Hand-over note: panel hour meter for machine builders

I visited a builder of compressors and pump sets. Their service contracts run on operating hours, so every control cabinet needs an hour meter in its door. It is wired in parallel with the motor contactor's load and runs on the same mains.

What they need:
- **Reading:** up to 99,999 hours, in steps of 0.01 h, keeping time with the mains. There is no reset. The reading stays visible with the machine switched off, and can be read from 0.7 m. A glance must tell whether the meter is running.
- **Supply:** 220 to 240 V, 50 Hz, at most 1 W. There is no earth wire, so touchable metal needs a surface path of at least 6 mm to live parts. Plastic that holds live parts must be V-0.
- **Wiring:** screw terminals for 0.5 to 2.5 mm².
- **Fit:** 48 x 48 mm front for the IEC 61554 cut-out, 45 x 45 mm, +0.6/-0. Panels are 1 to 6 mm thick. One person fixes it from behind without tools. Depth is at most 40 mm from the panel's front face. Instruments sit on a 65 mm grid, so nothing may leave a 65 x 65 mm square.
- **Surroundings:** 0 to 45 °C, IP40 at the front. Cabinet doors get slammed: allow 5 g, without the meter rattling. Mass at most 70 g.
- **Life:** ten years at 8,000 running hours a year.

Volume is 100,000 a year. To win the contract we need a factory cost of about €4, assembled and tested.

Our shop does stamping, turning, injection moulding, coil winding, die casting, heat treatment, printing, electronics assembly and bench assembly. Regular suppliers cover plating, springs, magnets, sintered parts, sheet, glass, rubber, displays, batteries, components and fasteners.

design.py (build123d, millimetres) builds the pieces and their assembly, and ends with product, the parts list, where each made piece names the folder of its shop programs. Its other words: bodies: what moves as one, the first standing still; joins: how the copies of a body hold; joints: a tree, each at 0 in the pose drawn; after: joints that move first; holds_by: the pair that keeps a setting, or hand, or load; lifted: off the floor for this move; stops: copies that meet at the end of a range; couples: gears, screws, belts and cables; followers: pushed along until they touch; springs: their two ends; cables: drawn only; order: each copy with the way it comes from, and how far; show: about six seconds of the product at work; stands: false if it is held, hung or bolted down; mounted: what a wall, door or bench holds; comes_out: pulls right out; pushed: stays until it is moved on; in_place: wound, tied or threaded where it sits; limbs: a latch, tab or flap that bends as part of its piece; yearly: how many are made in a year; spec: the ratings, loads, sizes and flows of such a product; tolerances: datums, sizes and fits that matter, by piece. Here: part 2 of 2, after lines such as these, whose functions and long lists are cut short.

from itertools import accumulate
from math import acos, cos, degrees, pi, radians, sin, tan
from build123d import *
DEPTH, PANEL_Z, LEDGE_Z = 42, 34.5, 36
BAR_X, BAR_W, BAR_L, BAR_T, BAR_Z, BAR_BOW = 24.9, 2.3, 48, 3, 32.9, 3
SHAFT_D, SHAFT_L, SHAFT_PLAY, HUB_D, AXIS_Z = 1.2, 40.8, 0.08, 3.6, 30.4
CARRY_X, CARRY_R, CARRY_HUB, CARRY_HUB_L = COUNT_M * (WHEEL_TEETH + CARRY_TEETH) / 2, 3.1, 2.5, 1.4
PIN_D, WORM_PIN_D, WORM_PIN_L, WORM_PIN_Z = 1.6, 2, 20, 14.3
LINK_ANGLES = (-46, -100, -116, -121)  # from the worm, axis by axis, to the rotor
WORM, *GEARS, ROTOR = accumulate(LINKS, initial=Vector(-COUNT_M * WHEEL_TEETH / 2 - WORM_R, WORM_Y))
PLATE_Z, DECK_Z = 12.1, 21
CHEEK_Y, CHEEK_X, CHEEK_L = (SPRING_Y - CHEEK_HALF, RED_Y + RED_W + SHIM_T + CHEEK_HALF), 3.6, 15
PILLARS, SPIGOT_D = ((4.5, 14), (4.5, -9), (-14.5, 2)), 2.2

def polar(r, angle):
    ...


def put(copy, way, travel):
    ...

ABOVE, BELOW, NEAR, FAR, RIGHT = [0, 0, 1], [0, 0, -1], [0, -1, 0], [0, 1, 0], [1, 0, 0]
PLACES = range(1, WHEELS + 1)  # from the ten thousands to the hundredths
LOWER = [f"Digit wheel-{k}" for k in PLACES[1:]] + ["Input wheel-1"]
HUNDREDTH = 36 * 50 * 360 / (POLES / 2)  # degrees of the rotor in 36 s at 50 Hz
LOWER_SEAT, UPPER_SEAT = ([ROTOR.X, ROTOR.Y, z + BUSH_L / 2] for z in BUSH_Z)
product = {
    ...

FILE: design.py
    "order": [
        {"group": "stator", "steps": [{"put": ["Bobbin-1"]}, put(["Coil pin-1", "Coil pin-2"], FAR, 8), {"put": ["Winding-1"], "in_place": "wound"},
                                      put("Upper lamination-1", FAR, 16), put("Lower lamination-1", NEAR, 16)]},
        {"group": "spindle", "steps": [{"put": ["Rotor pinion-1"]}, put("Rotor shaft-1", ABOVE, 16)]},
        {"group": "magnet", "steps": [{"put": ["Rotor core-1"]}, put("Magnet-1", BELOW, 6)]},
        {"group": "deck", "steps": [{"put": ["Frame-1"]}, put("Bush-2", BELOW, 6), put(["Terminal-1", "Terminal-2"], BELOW, 10)]},
        {"group": "first wheel", "steps": [{"put": ["Digit wheel-1"]}, put("Wheel spring-1", NEAR, 6)]},
        # Wheels and pinions lie at zero in a nest between the cheeks until their shaft is pushed through
        {"group": "movement", "steps": [{"put": ["Motor plate-1"]}, put("Bush-1", ABOVE, 12), put("@stator", BELOW, 10), put("Resistor-1", BELOW, 14), *[put(f"Gear-{k}", ABOVE, 25) for k in (3, 2, 1)],
                                        put("@spindle", ABOVE, 20), put("@magnet", BELOW, 10), put("Reverse stop-1", ABOVE, 25), put("@deck", ABOVE, 30),
                                        *[put(copy, ABOVE, 15) for copy in ["@first wheel", *LOWER, "Shim-1"]], put("Counter shaft-1", FAR, SHAFT_L + 1),
                                        put([f"Carry pinion-{k}" for k in PLACES], RIGHT, 16), put("Counter shaft-2", FAR, SHAFT_L + 1),
                                        put("Worm-1", [*polar(1, LINK_ANGLES[0] + 180), 0], 20), put("Worm pin-1", ABOVE, 22), put("Running disc-1", ABOVE, 6)]},
        {"put": ["Housing-1"]},
        put("@movement", ABOVE, 42),
        put("Mask-1", ABOVE, 14),
        put("Dial-1", ABOVE, 5),
        put("Pane-1", ABOVE, 5),
        put(["Washer-1", "Washer-2"], RIGHT, 12),
        put(["Terminal screw-1", "Terminal screw-2"], RIGHT, 16),
        put("Terminal cover-1", BELOW, 18),
        put("Cover screw-1", BELOW, 16),
        put("Clamp-1", BELOW, 42),
    ],
    "show": [{"move": {"rotor": 720}, "seconds": 2, "steady": True}, {"move": {"rotor": HUNDREDTH / 9}, "seconds": 3.8, "steady": True}],
    # The core pins of the counter's bores and of the rotor's seats are tuned to a close band
    "tolerances": {
        **{name: {"features": [{"at": [0, 0, 1.5], "size": [-0.045, 0.02]}]} for name in ("Digit wheel", "Input wheel", "Carry pinion", "Rotor pinion", "Rotor core")},
        "Frame": {"datums": [[0, 0, DECK_Z], UPPER_SEAT, [*PILLARS[0], DECK_Z + 1]],
                  "features": [*[{"at": [x, y, AXIS_Z], "size": [-0.015, 0.05]} for x in (0, CARRY_X) for y in CHEEK_Y], {"at": UPPER_SEAT, "size": [-0.035, 0.04]}]},
        "Motor plate": {"datums": [[PILLARS[0][0] + 1.6, PILLARS[0][1], DECK_Z], LOWER_SEAT, [WORM.X, WORM.Y, WORM_PIN_Z + 2]], "features": [{"at": LOWER_SEAT, "size": [-0.035, 0.04]}]},
    },
    "stands": False,
    "mounted": ["Housing-1"],  # in use a panel is gripped between its bezel and the clamp's spring bars
    "spec": {"volts": 230, "watts": 0.55, "size": [2 * (BAR_X + BAR_W), None, DEPTH], "celsius": [-10, 50], "rpm": 600, "grams": 50},
}
